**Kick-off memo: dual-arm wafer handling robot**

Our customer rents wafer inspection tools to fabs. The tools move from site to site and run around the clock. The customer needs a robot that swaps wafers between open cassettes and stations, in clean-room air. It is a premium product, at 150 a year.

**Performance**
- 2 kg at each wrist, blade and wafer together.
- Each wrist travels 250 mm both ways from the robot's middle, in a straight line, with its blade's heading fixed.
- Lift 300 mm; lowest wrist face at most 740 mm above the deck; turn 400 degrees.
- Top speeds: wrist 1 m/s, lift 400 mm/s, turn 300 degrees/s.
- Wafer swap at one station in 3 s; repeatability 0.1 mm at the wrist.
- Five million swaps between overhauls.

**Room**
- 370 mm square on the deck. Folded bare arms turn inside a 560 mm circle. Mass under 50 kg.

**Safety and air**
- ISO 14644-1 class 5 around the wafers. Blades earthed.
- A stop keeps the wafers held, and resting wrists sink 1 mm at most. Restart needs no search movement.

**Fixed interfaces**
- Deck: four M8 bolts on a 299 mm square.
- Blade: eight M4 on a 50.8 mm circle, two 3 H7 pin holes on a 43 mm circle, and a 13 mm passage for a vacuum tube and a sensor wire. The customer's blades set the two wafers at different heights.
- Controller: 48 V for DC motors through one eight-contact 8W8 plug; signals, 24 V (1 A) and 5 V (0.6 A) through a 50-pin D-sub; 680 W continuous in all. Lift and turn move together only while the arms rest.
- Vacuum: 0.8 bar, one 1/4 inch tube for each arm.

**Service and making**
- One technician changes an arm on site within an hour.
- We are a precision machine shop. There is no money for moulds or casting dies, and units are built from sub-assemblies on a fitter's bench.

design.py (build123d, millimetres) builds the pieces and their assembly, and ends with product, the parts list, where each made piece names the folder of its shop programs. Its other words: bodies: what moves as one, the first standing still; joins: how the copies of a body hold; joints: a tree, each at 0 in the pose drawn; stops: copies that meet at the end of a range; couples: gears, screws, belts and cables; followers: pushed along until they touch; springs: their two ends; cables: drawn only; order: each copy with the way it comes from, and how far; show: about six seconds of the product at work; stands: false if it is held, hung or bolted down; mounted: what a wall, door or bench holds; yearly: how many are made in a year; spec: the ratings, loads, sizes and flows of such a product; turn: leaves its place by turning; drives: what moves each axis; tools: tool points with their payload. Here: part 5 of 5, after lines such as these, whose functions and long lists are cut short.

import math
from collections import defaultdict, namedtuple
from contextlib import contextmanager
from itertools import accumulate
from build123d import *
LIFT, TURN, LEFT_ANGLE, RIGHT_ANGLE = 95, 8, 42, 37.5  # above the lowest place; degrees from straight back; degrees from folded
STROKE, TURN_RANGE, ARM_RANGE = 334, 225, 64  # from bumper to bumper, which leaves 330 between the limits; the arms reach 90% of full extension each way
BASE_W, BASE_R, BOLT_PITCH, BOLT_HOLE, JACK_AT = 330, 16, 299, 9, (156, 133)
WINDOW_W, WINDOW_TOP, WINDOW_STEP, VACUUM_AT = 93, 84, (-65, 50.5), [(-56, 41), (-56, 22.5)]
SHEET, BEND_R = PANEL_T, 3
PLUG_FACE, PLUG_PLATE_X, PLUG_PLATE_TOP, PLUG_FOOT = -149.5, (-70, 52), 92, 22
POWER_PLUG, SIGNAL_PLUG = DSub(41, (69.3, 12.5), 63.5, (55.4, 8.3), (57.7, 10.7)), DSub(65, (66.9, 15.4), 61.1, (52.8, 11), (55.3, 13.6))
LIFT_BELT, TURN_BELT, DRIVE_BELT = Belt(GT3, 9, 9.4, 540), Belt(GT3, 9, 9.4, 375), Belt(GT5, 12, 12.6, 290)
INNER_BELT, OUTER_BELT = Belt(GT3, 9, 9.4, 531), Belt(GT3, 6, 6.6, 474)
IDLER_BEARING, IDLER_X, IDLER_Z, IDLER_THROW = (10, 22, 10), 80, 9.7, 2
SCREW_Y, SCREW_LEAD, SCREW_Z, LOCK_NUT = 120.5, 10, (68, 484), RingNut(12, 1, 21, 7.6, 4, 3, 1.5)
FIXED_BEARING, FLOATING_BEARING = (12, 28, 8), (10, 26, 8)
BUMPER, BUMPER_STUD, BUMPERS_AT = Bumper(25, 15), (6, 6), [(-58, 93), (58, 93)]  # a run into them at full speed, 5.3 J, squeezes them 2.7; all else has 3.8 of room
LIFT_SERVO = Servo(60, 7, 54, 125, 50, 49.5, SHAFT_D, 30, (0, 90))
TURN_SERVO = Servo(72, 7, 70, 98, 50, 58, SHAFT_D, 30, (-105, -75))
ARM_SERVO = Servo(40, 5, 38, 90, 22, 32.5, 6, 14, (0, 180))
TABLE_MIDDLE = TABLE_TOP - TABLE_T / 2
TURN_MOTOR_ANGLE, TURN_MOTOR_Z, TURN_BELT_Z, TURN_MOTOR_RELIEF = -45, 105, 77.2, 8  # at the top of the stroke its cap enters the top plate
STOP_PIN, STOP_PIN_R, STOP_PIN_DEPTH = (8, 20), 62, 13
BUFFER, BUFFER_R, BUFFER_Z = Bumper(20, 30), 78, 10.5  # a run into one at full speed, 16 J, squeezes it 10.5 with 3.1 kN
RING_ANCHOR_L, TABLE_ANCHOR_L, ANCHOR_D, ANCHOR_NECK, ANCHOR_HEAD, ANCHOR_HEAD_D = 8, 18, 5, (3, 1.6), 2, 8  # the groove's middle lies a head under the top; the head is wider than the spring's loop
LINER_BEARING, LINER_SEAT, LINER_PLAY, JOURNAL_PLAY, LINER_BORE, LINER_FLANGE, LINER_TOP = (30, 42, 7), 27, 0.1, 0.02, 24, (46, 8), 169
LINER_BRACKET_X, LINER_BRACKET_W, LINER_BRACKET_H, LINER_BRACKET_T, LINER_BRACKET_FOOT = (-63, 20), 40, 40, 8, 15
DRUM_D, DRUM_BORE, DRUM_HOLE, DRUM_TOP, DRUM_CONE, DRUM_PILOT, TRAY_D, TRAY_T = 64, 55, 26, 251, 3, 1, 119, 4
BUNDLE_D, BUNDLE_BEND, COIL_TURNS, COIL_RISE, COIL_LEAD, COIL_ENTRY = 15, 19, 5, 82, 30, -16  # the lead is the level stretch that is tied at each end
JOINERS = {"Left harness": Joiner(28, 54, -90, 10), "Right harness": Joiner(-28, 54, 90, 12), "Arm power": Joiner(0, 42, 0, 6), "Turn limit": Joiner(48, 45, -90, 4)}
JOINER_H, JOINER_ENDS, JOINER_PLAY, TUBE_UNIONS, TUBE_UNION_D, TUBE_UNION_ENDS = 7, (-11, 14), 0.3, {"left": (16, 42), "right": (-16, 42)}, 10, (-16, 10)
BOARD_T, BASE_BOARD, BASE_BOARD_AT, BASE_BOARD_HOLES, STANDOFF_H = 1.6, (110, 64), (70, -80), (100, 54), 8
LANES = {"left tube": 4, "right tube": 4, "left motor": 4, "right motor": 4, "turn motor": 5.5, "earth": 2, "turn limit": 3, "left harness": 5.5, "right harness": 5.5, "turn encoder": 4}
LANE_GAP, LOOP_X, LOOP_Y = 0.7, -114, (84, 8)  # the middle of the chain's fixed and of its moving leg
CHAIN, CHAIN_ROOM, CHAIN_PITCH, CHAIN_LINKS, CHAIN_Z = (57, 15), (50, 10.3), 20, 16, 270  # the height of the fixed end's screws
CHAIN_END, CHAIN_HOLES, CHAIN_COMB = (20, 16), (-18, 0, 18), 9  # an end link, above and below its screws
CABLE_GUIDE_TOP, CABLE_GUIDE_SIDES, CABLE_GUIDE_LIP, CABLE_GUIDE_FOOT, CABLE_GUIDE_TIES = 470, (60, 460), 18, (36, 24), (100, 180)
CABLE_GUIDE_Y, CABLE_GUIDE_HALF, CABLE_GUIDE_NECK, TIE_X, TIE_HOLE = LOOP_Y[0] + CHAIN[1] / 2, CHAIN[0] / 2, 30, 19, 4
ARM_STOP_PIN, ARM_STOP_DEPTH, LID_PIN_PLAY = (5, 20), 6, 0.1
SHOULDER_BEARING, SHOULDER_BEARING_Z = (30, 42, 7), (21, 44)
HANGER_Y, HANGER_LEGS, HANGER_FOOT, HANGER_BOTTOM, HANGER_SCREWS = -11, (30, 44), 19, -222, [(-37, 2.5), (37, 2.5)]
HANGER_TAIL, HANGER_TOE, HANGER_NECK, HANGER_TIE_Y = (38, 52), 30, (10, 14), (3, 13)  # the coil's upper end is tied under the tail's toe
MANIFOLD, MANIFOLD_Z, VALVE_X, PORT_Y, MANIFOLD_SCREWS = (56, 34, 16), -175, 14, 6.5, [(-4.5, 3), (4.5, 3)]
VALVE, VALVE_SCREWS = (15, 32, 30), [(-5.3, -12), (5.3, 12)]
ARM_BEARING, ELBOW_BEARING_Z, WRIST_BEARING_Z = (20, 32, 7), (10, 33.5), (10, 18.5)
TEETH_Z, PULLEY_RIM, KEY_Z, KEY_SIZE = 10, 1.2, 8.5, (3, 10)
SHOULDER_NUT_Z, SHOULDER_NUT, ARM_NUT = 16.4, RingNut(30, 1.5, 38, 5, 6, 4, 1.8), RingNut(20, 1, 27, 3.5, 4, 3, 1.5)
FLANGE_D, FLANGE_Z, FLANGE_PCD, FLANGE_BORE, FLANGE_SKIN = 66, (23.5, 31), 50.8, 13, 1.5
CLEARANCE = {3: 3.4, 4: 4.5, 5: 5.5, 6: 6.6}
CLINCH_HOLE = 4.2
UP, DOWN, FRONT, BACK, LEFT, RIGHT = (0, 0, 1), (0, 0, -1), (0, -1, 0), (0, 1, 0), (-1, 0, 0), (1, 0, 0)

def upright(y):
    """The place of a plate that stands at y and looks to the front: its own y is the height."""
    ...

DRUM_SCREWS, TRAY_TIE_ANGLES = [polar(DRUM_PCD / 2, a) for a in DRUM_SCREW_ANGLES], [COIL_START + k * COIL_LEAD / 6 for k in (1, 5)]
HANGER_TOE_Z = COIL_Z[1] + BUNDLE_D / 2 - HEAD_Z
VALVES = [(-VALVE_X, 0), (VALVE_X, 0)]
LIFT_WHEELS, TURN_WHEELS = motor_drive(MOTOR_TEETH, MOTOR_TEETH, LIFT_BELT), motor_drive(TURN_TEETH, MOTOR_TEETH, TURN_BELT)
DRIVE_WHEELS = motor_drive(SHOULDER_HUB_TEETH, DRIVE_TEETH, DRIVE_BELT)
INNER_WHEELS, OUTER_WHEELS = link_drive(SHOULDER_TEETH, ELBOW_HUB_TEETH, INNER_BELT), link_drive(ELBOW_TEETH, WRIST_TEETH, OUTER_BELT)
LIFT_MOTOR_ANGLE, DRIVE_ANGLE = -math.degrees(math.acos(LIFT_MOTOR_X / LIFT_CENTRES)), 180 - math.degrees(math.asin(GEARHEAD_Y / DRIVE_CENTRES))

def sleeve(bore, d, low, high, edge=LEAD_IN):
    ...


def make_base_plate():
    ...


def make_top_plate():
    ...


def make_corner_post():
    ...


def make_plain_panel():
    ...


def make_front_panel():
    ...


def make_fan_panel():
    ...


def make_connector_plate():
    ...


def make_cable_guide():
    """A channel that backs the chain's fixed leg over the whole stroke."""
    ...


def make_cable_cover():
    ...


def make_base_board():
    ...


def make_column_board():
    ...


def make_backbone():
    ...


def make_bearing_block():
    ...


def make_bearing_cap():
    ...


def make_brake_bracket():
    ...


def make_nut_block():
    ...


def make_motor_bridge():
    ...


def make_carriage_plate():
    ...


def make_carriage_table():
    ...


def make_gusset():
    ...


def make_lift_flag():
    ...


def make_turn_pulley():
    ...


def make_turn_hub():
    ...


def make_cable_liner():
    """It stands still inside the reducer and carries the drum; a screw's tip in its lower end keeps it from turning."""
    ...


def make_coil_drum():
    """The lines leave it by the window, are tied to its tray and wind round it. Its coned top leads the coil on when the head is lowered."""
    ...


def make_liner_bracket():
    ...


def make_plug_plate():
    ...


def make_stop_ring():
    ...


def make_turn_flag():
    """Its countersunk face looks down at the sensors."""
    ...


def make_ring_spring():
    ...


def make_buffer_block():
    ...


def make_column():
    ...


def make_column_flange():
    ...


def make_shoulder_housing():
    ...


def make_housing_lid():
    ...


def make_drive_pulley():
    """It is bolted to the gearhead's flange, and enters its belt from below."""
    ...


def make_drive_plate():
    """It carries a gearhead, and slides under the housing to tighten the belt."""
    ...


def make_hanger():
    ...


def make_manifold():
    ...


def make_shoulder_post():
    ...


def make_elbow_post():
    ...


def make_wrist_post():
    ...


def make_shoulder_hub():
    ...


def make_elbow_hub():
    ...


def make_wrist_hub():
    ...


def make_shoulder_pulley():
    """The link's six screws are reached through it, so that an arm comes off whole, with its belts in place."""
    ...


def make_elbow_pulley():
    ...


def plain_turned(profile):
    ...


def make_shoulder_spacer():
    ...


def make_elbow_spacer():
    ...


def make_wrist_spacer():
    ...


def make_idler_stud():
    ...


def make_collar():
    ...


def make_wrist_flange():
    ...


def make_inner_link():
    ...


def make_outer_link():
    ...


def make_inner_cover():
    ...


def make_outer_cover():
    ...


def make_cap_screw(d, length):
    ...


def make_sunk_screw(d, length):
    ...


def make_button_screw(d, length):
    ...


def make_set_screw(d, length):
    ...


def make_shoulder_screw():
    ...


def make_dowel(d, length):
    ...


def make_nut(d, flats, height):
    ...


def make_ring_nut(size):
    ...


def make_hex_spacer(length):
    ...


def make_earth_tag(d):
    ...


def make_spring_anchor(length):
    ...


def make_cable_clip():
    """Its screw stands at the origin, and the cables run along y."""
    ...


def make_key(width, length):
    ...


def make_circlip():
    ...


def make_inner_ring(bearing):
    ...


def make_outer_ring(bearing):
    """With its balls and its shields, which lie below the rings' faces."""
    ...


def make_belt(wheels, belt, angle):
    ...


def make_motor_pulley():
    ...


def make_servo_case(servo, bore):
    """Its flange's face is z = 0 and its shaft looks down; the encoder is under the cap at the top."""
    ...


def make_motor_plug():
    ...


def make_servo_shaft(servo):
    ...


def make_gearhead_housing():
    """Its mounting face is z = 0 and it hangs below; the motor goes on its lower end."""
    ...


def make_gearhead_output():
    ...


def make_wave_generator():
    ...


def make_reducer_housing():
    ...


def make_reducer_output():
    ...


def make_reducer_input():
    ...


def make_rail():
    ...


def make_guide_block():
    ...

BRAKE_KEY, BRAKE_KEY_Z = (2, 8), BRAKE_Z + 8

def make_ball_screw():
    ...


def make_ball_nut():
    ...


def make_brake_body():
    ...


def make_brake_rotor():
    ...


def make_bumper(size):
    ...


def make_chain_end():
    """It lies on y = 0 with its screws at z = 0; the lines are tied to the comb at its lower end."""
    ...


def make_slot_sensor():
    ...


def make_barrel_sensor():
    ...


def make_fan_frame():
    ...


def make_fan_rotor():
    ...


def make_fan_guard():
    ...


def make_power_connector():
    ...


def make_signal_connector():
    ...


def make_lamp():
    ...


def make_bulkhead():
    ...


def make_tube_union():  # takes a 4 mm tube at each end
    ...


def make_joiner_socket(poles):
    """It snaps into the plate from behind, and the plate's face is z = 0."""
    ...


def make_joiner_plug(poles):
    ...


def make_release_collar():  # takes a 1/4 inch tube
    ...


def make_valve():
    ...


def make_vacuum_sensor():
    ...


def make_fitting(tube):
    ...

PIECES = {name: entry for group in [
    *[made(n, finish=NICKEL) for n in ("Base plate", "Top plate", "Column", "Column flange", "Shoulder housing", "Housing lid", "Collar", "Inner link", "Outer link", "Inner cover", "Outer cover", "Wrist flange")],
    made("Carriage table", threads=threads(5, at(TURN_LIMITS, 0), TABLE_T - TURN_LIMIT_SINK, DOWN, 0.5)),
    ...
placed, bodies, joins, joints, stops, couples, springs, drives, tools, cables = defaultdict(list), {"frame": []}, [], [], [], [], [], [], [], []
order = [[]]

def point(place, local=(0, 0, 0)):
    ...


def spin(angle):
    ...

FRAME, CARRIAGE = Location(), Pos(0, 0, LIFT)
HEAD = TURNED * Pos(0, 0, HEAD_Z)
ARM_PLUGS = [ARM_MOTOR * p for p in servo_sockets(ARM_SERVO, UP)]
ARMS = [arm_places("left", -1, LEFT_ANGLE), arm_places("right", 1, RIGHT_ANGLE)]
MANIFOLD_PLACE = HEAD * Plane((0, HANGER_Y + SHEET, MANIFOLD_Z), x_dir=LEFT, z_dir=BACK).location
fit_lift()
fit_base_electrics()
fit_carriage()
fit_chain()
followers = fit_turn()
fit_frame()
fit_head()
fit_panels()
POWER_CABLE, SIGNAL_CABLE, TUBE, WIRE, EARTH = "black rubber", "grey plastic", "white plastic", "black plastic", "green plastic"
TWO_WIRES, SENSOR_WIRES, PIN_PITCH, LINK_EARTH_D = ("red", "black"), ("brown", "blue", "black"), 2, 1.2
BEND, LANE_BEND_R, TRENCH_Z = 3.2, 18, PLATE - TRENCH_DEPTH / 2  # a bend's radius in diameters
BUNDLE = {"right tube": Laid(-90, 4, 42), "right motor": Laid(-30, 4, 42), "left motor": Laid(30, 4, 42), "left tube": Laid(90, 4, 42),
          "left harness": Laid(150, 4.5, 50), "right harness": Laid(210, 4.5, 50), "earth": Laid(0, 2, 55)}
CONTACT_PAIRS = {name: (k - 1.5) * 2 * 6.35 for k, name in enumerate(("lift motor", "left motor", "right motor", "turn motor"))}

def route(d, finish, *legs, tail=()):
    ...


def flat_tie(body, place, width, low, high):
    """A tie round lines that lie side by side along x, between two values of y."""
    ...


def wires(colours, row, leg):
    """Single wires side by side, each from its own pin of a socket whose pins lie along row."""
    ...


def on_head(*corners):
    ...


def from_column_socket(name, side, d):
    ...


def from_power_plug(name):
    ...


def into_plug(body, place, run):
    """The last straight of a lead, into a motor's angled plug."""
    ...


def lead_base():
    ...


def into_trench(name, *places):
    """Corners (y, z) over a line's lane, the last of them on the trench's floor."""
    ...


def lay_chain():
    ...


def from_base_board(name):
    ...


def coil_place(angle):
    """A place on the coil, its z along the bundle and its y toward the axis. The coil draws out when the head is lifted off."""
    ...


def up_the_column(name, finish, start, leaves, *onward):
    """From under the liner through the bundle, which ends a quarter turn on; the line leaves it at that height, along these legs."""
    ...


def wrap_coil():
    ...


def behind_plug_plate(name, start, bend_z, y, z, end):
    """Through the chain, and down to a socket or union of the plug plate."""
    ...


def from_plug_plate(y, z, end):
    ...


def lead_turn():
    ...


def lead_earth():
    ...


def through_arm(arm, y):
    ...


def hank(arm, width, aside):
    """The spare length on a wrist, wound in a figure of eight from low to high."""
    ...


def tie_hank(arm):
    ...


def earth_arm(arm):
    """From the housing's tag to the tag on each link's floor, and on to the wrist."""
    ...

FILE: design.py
def lead_arm(arm, k):
    s, (power, encoder) = arm.sign, (arm.side * place for place in ARM_PLUGS)
    tube, motor, harness = (f"{arm.name} {line}" for line in ("tube", "motor", "harness"))
    port_y, port_z = HANGER_Y + SHEET + MANIFOLD[2] / 2, MANIFOLD[1] / 2 + 3
    union_x, union_z = VACUUM_AT[k]
    start = [(union_x, PLUG_FACE + 9, union_z), (union_x, -122, union_z), *into_trench(tube, (-98, union_z - 2), (-56, TRENCH_Z))]
    (y, z), (behind, before) = TUBE_UNIONS[arm.name], TUBE_UNION_ENDS
    route(4, "blue plastic", *behind_plug_plate(tube, start, 80, y, z, behind + 10))
    up_the_column(tube, "blue plastic", [(LINER_BRACKET_X[0] + before - 10, y, z), (-38, y, z)], HANGER_BOTTOM - 26,
                  on_head((s * VALVE_X, port_y, HANGER_BOTTOM - 3), (s * VALVE_X, port_y, MANIFOLD_Z - port_z)))
    start = [from_power_plug(motor), (CONTACT_PAIRS[motor], -120, POWER_PLUG.z), *into_trench(motor, (-92, 34), (-52, TRENCH_Z))]
    (y, z, *_), (behind, before), round_the_tube = JOINERS["Arm power"], JOINER_ENDS, [(-26, 10, HANGER_BOTTOM - 24)] * (s < 0)
    route(4, POWER_CABLE, *behind_plug_plate(motor, start, 80, y - s * 2.1, z, behind))
    up_the_column(motor, POWER_CABLE, from_plug_plate(y - s * 2.1, z, before), HANGER_BOTTOM - 39,
                  on_head(*round_the_tube, (s * 38, s * 40, HANGER_BOTTOM - 6), (s * 38, s * 40, -170)), into_plug("column", power, 14))
    (y, z, *_), (socket, above) = JOINERS[harness.capitalize()], from_column_socket("harness", s, BUNDLE[harness].d)
    route(LANES[harness], SIGNAL_CABLE, *behind_plug_plate(harness, from_base_board(harness), 85, y, z, behind))
    up_the_column(harness, SIGNAL_CABLE, from_plug_plate(y, z, before), HANGER_BOTTOM - 39, on_head((*above[:2], HANGER_BOTTOM - 12), above, socket))
    socket, (x, y, z) = from_column_socket("encoder", s, 3)
    across = [(x, y, z), (48, y, z), (48, 16, z + 10), (-40, 16, z + 10)] if s > 0 else [(x, y - 6, z), (38, y - 6, z)]
    route(3, SIGNAL_CABLE, on_head(socket, *across), into_plug("column", encoder, 12))
    (socket, before), z = from_column_socket("vacuum", s, 2), MANIFOLD_Z + PORT_Y
    wires(SENSOR_WIRES, RIGHT, on_head(socket, before, (s * 47, before[1], z), (s * 55, port_y, z), (s * (MANIFOLD[0] / 2 + 15), port_y, z)))
    (socket, before), z = from_column_socket("valve", s, 2), MANIFOLD_Z - 4
    wires(TWO_WIRES, RIGHT, on_head(socket, before, (s * 47, before[1], z), (s * 47, 26, z), (s * (VALVE_X + VALVE[0] / 2), 26, z)))
    wrist, flange = f"{arm.name} wrist", FLANGE_Z[1]
    route(3.2, TUBE, on_head((s * VALVE_X, port_y, MANIFOLD_Z + port_z), (s * VALVE_X, port_y, -136), (s * 48, 0, -110)), *through_arm(arm, 1.3),
          (wrist, arm.wrist, [(1, 1, flange)]), tail=hank(arm, 4.5, 0))
    socket, before = from_column_socket("wrist", s, 2)
    route(2, WIRE, on_head(socket, before, (s * 10, before[1], -142), (s * 26, -17, -138), (s * 53, -14, -125), (s * 54, -s * 3, -70)), *through_arm(arm, -1.5),
          (wrist, arm.wrist, [(-2, 1, flange)]), tail=hank(arm, 2, 2.2))
    earth_arm(arm)
    tie_hank(arm)


def tie_lines():
    lanes_w = sum(LANES.values()) + LANE_GAP * len(LANES) + 1
    for z in CABLE_GUIDE_TIES:
        flat_tie("frame", Pos(LOOP_X, LOOP_Y[0], z), 2 * TIE_X, -3.5, CHAIN[1] / 2 + SHEET + 0.6)
    for body, place in (("frame", Pos(LOOP_X, LOOP_Y[0], CHAIN_Z)), ("carriage", CARRIAGE * Pos(LOOP_X, LOOP_Y[1], TABLE_MIDDLE))):
        flat_tie(body, place * Pos(0, 0, 3 - CHAIN_END[1]), lanes_w + 2, -3.5, CHAIN[1] / 2 - 0.6)
    for angle in TRAY_TIE_ANGLES:
        flat_tie("carriage", CARRIAGE * coil_place(angle) * spin(90), BUNDLE_D + 1.6, -BUNDLE_D / 2 - TRAY_T - 0.6, BUNDLE_D / 2 + 0.5)
    for y in HANGER_TIE_Y:
        flat_tie("column", HEAD * upright(y) * Pos(sum(HANGER_TAIL) / 2, HANGER_TOE_Z), BUNDLE_D + 2, -BUNDLE_D - 0.5, SHEET + 0.6)


lay_chain()
lead_base()
lead_turn()
lead_earth()
for number, each in enumerate(ARMS):
    lead_arm(each, number)
wrap_coil()
tie_lines()


def copies(piece, shape):
    return [place * shape for place in placed[piece]]


LEFT_ARM, RIGHT_ARM = (arm.sign * arm.angle for arm in ARMS)

if __name__ == "__main__":
    assembly = Compound(children=[
        *copies("Base plate", make_base_plate()),  # Base plate
        *copies("Backbone", make_backbone()),  # Backbone
        *copies("Nut block", make_nut_block()),  # Nut block
        *copies("Bearing block", make_bearing_block()),  # Bearing block
        *copies("Bearing cap", make_bearing_cap()),  # Bearing cap
        *copies("Brake bracket", make_brake_bracket()),  # Brake bracket
        *copies("Motor bridge", make_motor_bridge()),  # Motor bridge
        *copies("Base board", make_base_board()),  # Base board
        *copies("Connector plate", make_connector_plate()),  # Connector plate
        *copies("Carriage plate", make_carriage_plate()),  # Carriage plate
        *copies("Carriage table", make_carriage_table()),  # Carriage table
        *copies("Gusset", make_gusset()),  # Gusset
        *copies("Lift flag", make_lift_flag()),  # Lift flag
        *copies("Cable guide", make_cable_guide()),  # Cable guide
        *copies("Cable cover", make_cable_cover()),  # Cable cover
        *copies("Turn pulley", make_turn_pulley()),  # Turn pulley
        *copies("Stop ring", make_stop_ring()),  # Stop ring
        *copies("Turn flag", make_turn_flag()),  # Turn flag
        *copies("Ring spring", make_ring_spring()),  # Ring spring
        *copies("Buffer block", make_buffer_block()),  # Buffer block
        *copies("Turn hub", make_turn_hub()),  # Turn hub
        *copies("Cable liner", make_cable_liner()),  # Cable liner
        *copies("Coil drum", make_coil_drum()),  # Coil drum
        *copies("Liner bracket", make_liner_bracket()),  # Liner bracket
        *copies("Plug plate", make_plug_plate()),  # Plug plate
        *copies("Column", make_column()),  # Column
        *copies("Column flange", make_column_flange()),  # Column flange
        *copies("Corner post", make_corner_post()),  # Corner post
        *copies("Top plate", make_top_plate()),  # Top plate
        *copies("Shoulder housing", make_shoulder_housing()),  # Shoulder housing
        *copies("Drive plate", make_drive_plate()),  # Drive plate
        *copies("Drive pulley", make_drive_pulley()),  # Drive pulley
        *copies("Hanger", make_hanger()),  # Hanger
        *copies("Manifold", make_manifold()),  # Manifold
        *copies("Column board", make_column_board()),  # Column board
        *copies("Shoulder post", make_shoulder_post()),  # Shoulder post
        *copies("Shoulder hub", make_shoulder_hub()),  # Shoulder hub
        *copies("Shoulder spacer", make_shoulder_spacer()),  # Shoulder spacer
        *copies("Housing lid", make_housing_lid()),  # Housing lid
        *copies("Collar", make_collar()),  # Collar
        *copies("Inner link", make_inner_link()),  # Inner link
        *copies("Elbow post", make_elbow_post()),  # Elbow post
        *copies("Idler stud", make_idler_stud()),  # Idler stud
        *copies("Shoulder pulley", make_shoulder_pulley()),  # Shoulder pulley
        *copies("Elbow hub", make_elbow_hub()),  # Elbow hub
        *copies("Elbow spacer", make_elbow_spacer()),  # Elbow spacer
        *copies("Inner cover", make_inner_cover()),  # Inner cover
        *copies("Outer link", make_outer_link()),  # Outer link
        *copies("Wrist post", make_wrist_post()),  # Wrist post
        *copies("Elbow pulley", make_elbow_pulley()),  # Elbow pulley
        *copies("Wrist hub", make_wrist_hub()),  # Wrist hub
        *copies("Wrist spacer", make_wrist_spacer()),  # Wrist spacer
        *copies("Wrist flange", make_wrist_flange()),  # Wrist flange
        *copies("Outer cover", make_outer_cover()),  # Outer cover
        *copies("Fan panel", make_fan_panel()),  # Fan panel
        *copies("Plain panel", make_plain_panel()),  # Plain panel
        *copies("Front panel", make_front_panel()),  # Front panel
        *copies("Rail", make_rail()),  # Rail
        *copies("Guide block", make_guide_block()),  # Guide block
        *copies("Ball screw", make_ball_screw()),  # Ball screw
        *copies("Ball nut", make_ball_nut()),  # Ball nut
        *copies("Fixed bearing inner ring", make_inner_ring(FIXED_BEARING)),  # Fixed bearing inner ring
        *copies("Fixed bearing outer ring", make_outer_ring(FIXED_BEARING)),  # Fixed bearing outer ring
        *copies("Lock nut", make_ring_nut(LOCK_NUT)),  # Lock nut
        *copies("Motor pulley", make_motor_pulley()),  # Motor pulley
        *copies("Floating bearing inner ring", make_inner_ring(FLOATING_BEARING)),  # Floating bearing inner ring
        *copies("Floating bearing outer ring", make_outer_ring(FLOATING_BEARING)),  # Floating bearing outer ring
        *copies("Circlip", make_circlip()),  # Circlip
        *copies("Brake key", make_key(*BRAKE_KEY)),  # Brake key
        *copies("Brake", make_brake_body()),  # Brake
        *copies("Brake rotor", make_brake_rotor()),  # Brake rotor
        *copies("Lift motor", make_servo_case(LIFT_SERVO, CLEARANCE[4])),  # Lift motor
        *copies("Lift motor shaft", make_servo_shaft(LIFT_SERVO)),  # Lift motor shaft
        *copies("Motor plug L", make_motor_plug()),  # Motor plug L
        *copies("Motor plug T", make_motor_plug()),  # Motor plug T
        *copies("Encoder plug A", make_motor_plug()),  # Encoder plug A
        *copies("Encoder plug B", make_motor_plug()),  # Encoder plug B
        *copies("Lift belt", make_belt(LIFT_WHEELS, LIFT_BELT, -LIFT_MOTOR_ANGLE)),  # Lift belt
        *copies("Washer M5", plain_turned(sleeve(5.3, 10, 0, 1, 0.05))),  # Washer M5
        *copies("Washer M4", plain_turned(sleeve(4.3, 9, 0, 0.8, 0.05))),  # Washer M4
        *copies("Earth tag M3", make_earth_tag(3)),  # Earth tag M3
        *copies("Earth tag M4", make_earth_tag(4)),  # Earth tag M4
        *copies("Bumper", make_bumper(BUMPER)),  # Bumper
        *copies("Buffer", make_bumper(BUFFER)),  # Buffer
        *copies("Energy chain fixed end", make_chain_end()),  # Energy chain fixed end
        *copies("Energy chain moving end", make_chain_end()),  # Energy chain moving end
        *copies("Slot sensor", make_slot_sensor()),  # Slot sensor
        *copies("Board spacer", make_hex_spacer(STANDOFF_H)),  # Board spacer

        *copies("Power connector", make_power_connector()),  # Power connector
        *copies("Jack screw", make_hex_spacer(5)),  # Jack screw
        *copies("Nut M3", make_nut(3, 5.5, 2.4)),  # Nut M3
        *copies("Signal connector", make_signal_connector()),  # Signal connector
        *copies("Vacuum lamp", make_lamp()),  # Vacuum lamp
        *copies("Bulkhead union", make_bulkhead()),  # Bulkhead union
        *copies("Release collar", make_release_collar()),  # Release collar
        *copies("Bulkhead nut", make_nut(12, 14, 3)),  # Bulkhead nut
        *copies("Reducer housing", make_reducer_housing()),  # Reducer housing
        *copies("Reducer output", make_reducer_output()),  # Reducer output
        *copies("Reducer input shaft", make_reducer_input()),  # Reducer input shaft
        *copies("Turn motor", make_servo_case(TURN_SERVO, 4)),  # Turn motor
        *copies("Turn motor shaft", make_servo_shaft(TURN_SERVO)),  # Turn motor shaft
        *copies("Turn belt", make_belt(TURN_WHEELS, TURN_BELT, -TURN_MOTOR_ANGLE)),  # Turn belt
        *copies("Keeper", make_shoulder_screw()),  # Keeper
        *copies("Stop pin", make_dowel(*STOP_PIN)),  # Stop pin
        *copies("Arm stop pin", make_dowel(*ARM_STOP_PIN)),  # Arm stop pin
        *copies("Turn limit sensor", make_barrel_sensor()),  # Turn limit sensor
        *copies("Ring anchor", make_spring_anchor(RING_ANCHOR_L)),  # Ring anchor
        *copies("Table anchor", make_spring_anchor(TABLE_ANCHOR_L)),  # Table anchor
        *copies("Liner bearing inner ring", make_inner_ring(LINER_BEARING)),  # Liner bearing inner ring
        *copies("Liner bearing outer ring", make_outer_ring(LINER_BEARING)),  # Liner bearing outer ring
        *copies("Tube union", make_tube_union()),  # Tube union
        *copies("Tube union nut", make_nut(TUBE_UNION_D, 12, 3)),  # Tube union nut
        *copies("Left harness socket", make_joiner_socket(JOINERS["Left harness"].poles)),  # Left harness socket
        *copies("Left harness plug", make_joiner_plug(JOINERS["Left harness"].poles)),  # Left harness plug
        *copies("Right harness socket", make_joiner_socket(JOINERS["Right harness"].poles)),  # Right harness socket
        *copies("Right harness plug", make_joiner_plug(JOINERS["Right harness"].poles)),  # Right harness plug
        *copies("Arm power socket", make_joiner_socket(JOINERS["Arm power"].poles)),  # Arm power socket
        *copies("Arm power plug", make_joiner_plug(JOINERS["Arm power"].poles)),  # Arm power plug
        *copies("Turn limit socket", make_joiner_socket(JOINERS["Turn limit"].poles)),  # Turn limit socket
        *copies("Turn limit plug", make_joiner_plug(JOINERS["Turn limit"].poles)),  # Turn limit plug
        *copies("Cable clip", make_cable_clip()),  # Cable clip
        *copies("Gearhead housing", make_gearhead_housing()),  # Gearhead housing
        *copies("Gearhead output", make_gearhead_output()),  # Gearhead output
        *copies("Gearhead wave generator", make_wave_generator()),  # Gearhead wave generator
        *copies("Left arm motor", make_servo_case(ARM_SERVO, CLEARANCE[3])),  # Left arm motor
        *copies("Left arm motor shaft", make_servo_shaft(ARM_SERVO)),  # Left arm motor shaft
        *copies("Right arm motor", make_servo_case(ARM_SERVO, CLEARANCE[3])),  # Right arm motor
        *copies("Right arm motor shaft", make_servo_shaft(ARM_SERVO)),  # Right arm motor shaft
        *copies("Sensor nut", make_nut(5, 8, 2.5)),  # Sensor nut
        *copies("Clinch standoff", plain_turned(sleeve(3, CLINCH_HOLE, 0, 10, 0.05))),  # Clinch standoff
        *copies("Inlet fitting", make_fitting(4)),  # Inlet fitting
        *copies("Vacuum sensor", make_vacuum_sensor()),  # Vacuum sensor
        *copies("Outlet fitting", make_fitting(3.2)),  # Outlet fitting
        *copies("Valve", make_valve()),  # Valve
        *copies("Left drive belt", make_belt(DRIVE_WHEELS, DRIVE_BELT, LEFT_ARM - DRIVE_ANGLE)),  # Left drive belt
        *copies("Shoulder bearing inner ring", make_inner_ring(SHOULDER_BEARING)),  # Shoulder bearing inner ring
        *copies("Shoulder bearing outer ring", make_outer_ring(SHOULDER_BEARING)),  # Shoulder bearing outer ring
        *copies("Right drive belt", make_belt(DRIVE_WHEELS, DRIVE_BELT, RIGHT_ARM - DRIVE_ANGLE)),  # Right drive belt
        *copies("Idler bearing inner ring", make_inner_ring(IDLER_BEARING)),  # Idler bearing inner ring
        *copies("Idler bearing outer ring", make_outer_ring(IDLER_BEARING)),  # Idler bearing outer ring
        *copies("Key", make_key(*KEY_SIZE)),  # Key
        *copies("Shoulder nut", make_ring_nut(SHOULDER_NUT)),  # Shoulder nut
        *copies("Left inner belt", make_belt(INNER_WHEELS, INNER_BELT, -LEFT_ARM)),  # Left inner belt
        *copies("Arm bearing inner ring", make_inner_ring(ARM_BEARING)),  # Arm bearing inner ring
        *copies("Arm bearing outer ring", make_outer_ring(ARM_BEARING)),  # Arm bearing outer ring
        *copies("Arm nut", make_ring_nut(ARM_NUT)),  # Arm nut
        *copies("Left outer belt", make_belt(OUTER_WHEELS, OUTER_BELT, 2 * LEFT_ARM - 180)),  # Left outer belt
        *copies("Right inner belt", make_belt(INNER_WHEELS, INNER_BELT, -RIGHT_ARM)),  # Right inner belt
        *copies("Right outer belt", make_belt(OUTER_WHEELS, OUTER_BELT, 2 * RIGHT_ARM - 180)),  # Right outer belt
        *copies("Fan frame", make_fan_frame()),  # Fan frame
        *copies("Fan rotor", make_fan_rotor()),  # Fan rotor
        *copies("Fan guard", make_fan_guard()),  # Fan guard
        *copies("Nut M4", make_nut(4, 7, 3.2)),  # Nut M4
        *copies("Earth washer", plain_turned(sleeve(3.2, 12, 0, 0.8, 0.1))),  # Earth washer
        *copies("Button screw M3x4", make_button_screw(3, 4)),  # Button screw M3x4
        *copies("Button screw M3x6", make_button_screw(3, 6)),  # Button screw M3x6
        *copies("Button screw M3x8", make_button_screw(3, 8)),  # Button screw M3x8
        *copies("Button screw M4x6", make_button_screw(4, 6)),  # Button screw M4x6
        *copies("Button screw M4x10", make_button_screw(4, 10)),  # Button screw M4x10
        *copies("Button screw M4x35", make_button_screw(4, 35)),  # Button screw M4x35
        *copies("Button screw M5x10", make_button_screw(5, 10)),  # Button screw M5x10
        *copies("Cap screw M3x6", make_cap_screw(3, 6)),  # Cap screw M3x6
        *copies("Cap screw M3x8", make_cap_screw(3, 8)),  # Cap screw M3x8
        *copies("Cap screw M3x10", make_cap_screw(3, 10)),  # Cap screw M3x10
        *copies("Cap screw M3x12", make_cap_screw(3, 12)),  # Cap screw M3x12
        *copies("Cap screw M3x16", make_cap_screw(3, 16)),  # Cap screw M3x16
        *copies("Cap screw M3x20", make_cap_screw(3, 20)),  # Cap screw M3x20
        *copies("Cap screw M3x25", make_cap_screw(3, 25)),  # Cap screw M3x25
        *copies("Cap screw M3x40", make_cap_screw(3, 40)),  # Cap screw M3x40
        *copies("Cap screw M4x8", make_cap_screw(4, 8)),  # Cap screw M4x8
        *copies("Cap screw M4x10", make_cap_screw(4, 10)),  # Cap screw M4x10
        *copies("Cap screw M4x12", make_cap_screw(4, 12)),  # Cap screw M4x12
        *copies("Cap screw M4x16", make_cap_screw(4, 16)),  # Cap screw M4x16
        *copies("Cap screw M4x25", make_cap_screw(4, 25)),  # Cap screw M4x25
        *copies("Cap screw M5x12", make_cap_screw(5, 12)),  # Cap screw M5x12
        *copies("Cap screw M5x16", make_cap_screw(5, 16)),  # Cap screw M5x16
        *copies("Cap screw M5x20", make_cap_screw(5, 20)),  # Cap screw M5x20
        *copies("Cap screw M5x25", make_cap_screw(5, 25)),  # Cap screw M5x25
        *copies("Cap screw M5x45", make_cap_screw(5, 45)),  # Cap screw M5x45
        *copies("Cap screw M6x20", make_cap_screw(6, 20)),  # Cap screw M6x20
        *copies("Dowel 3x8", make_dowel(3, 8)),  # Dowel 3x8
        *copies("Dowel 3x12", make_dowel(3, 12)),  # Dowel 3x12
        *copies("Dowel 4x20", make_dowel(4, 20)),  # Dowel 4x20
        *copies("Dowel 5x12", make_dowel(5, 12)),  # Dowel 5x12
        *copies("Set screw M3x4", make_set_screw(3, 4)),  # Set screw M3x4
        *copies("Set screw M4x5", make_set_screw(4, 5)),  # Set screw M4x5
        *copies("Set screw M6x12", make_set_screw(6, 12)),  # Set screw M6x12
        *copies("Sunk screw M3x8", make_sunk_screw(3, 8)),  # Sunk screw M3x8
        *copies("Sunk screw M4x12", make_sunk_screw(4, 12)),  # Sunk screw M4x12
        *copies("Sunk screw M5x12", make_sunk_screw(5, 12)),  # Sunk screw M5x12
    ])


def arms(left, right):
    """Shoulder angles from folded, as joint values."""
    return {"left shoulder": LEFT_ANGLE - left, "right shoulder": right - RIGHT_ANGLE}


product = {
    "name": "Dual-arm wafer handling robot",
    "yearly": 150,
    "pieces": PIECES,
    "bodies": bodies,
    "joins": joins,
    "joints": joints,
    "stops": stops,
    "couples": couples,
    "followers": followers,
    "springs": springs,
    "drives": drives,
    "tools": tools,
    # Supplies, all from the separate controller: 48 V pulse-width-modulated motor power on the 8W8 (20 A contacts); 24 V 1 A and 5 V 0.6 A, both fused there, on the 50-pin.
    # Lift motor 5 A, 15 peak; turn motor 8.4 A, limited to 16; arm motors 1.6 A, limited to 1.4: each has its own amplifier, and a screened two-core cable from the 8W8 to its M12 plug.
    # All four encoders are absolute over many turns, so no axis is homed. Each has 5 V, its own 0 V and an RS-485 pair under a screen, from its M12 plug through the boards to the controller.
    # The two lift limits and the two turn limits (24 V; the turn's share a plug on the carriage and a four-core cable): to the base board, and on to an input each, which stops the drive toward that end.
    # Brake (24 V 0.38 A): the controller's brake output, through the base board, whose diode and Zener let it bite in 15 ms, within 0.7 of fall. Fan (24 V 0.12 A): fused on the base board.
    # Each arm's encoder, valve (24 V 1 W, with a diode), vacuum switch and wrist wire: to the column board, then one screened cable of five pairs an arm to the base board.
    # Both harnesses, the arm motors' cables with their screens (5 A contacts) and both vacuum tubes part at the plug plate on the carriage.
    # Earth: from the connectors' shells to the base plate, and by tags to the carriage, the shoulder housing and each link; its end on each wrist goes under one of the blade's screws.
    # Vacuum lamps: lit by the vacuum switches through resistors on the base board. The stop button is the controller's: it cuts the 48 V and the brake's coil, and leaves the vacuum on.
    "cables": cables,
    "order": order[0],
    "show": [
        {"move": arms(-15, -15), "seconds": 0.55},
        {"move": {"lift": -60, "turn": 82}, "seconds": 0.6},
        {"move": arms(ARM_RANGE, -15), "seconds": 0.65},
        {"move": {"lift": -48}, "seconds": 0.25},
        {"move": arms(-15, ARM_RANGE), "seconds": 0.65},
        {"move": {"lift": -60}, "seconds": 0.25},
        {"move": arms(-15, -15), "seconds": 0.65},
        {"move": {"lift": 200, "turn": -158}, "seconds": 1.2},
        {"move": arms(ARM_RANGE, -15), "seconds": 0.65},
        {"move": {"lift": 188}, "seconds": 0.25},
        {"move": arms(-15, -15), "seconds": 0.65},
    ],
    "stands": False,  # bolted to the deck of the tool
    "mounted": ["Base plate-1"],
    "spec": {"grams": 40000,
             "volts": 48, "watts": 680,
             "mates": [["Base plate-1", f"holes {BOLT_PITCH}"], ["Wrist flange-1", f"PCD {FLANGE_PCD}"], ["Wrist flange-2", f"PCD {FLANGE_PCD}"]],
             "flows": [{"of": "air", "bar": 0.8, "bore": 1.5, "in": point(MANIFOLD_PLACE, (x, -MANIFOLD[1] / 2 - 11, MANIFOLD[2] / 2)), "out": point(MANIFOLD_PLACE, (x, MANIFOLD[1] / 2 + 11, MANIFOLD[2] / 2))}
                       for x, _ in VALVES]},
}
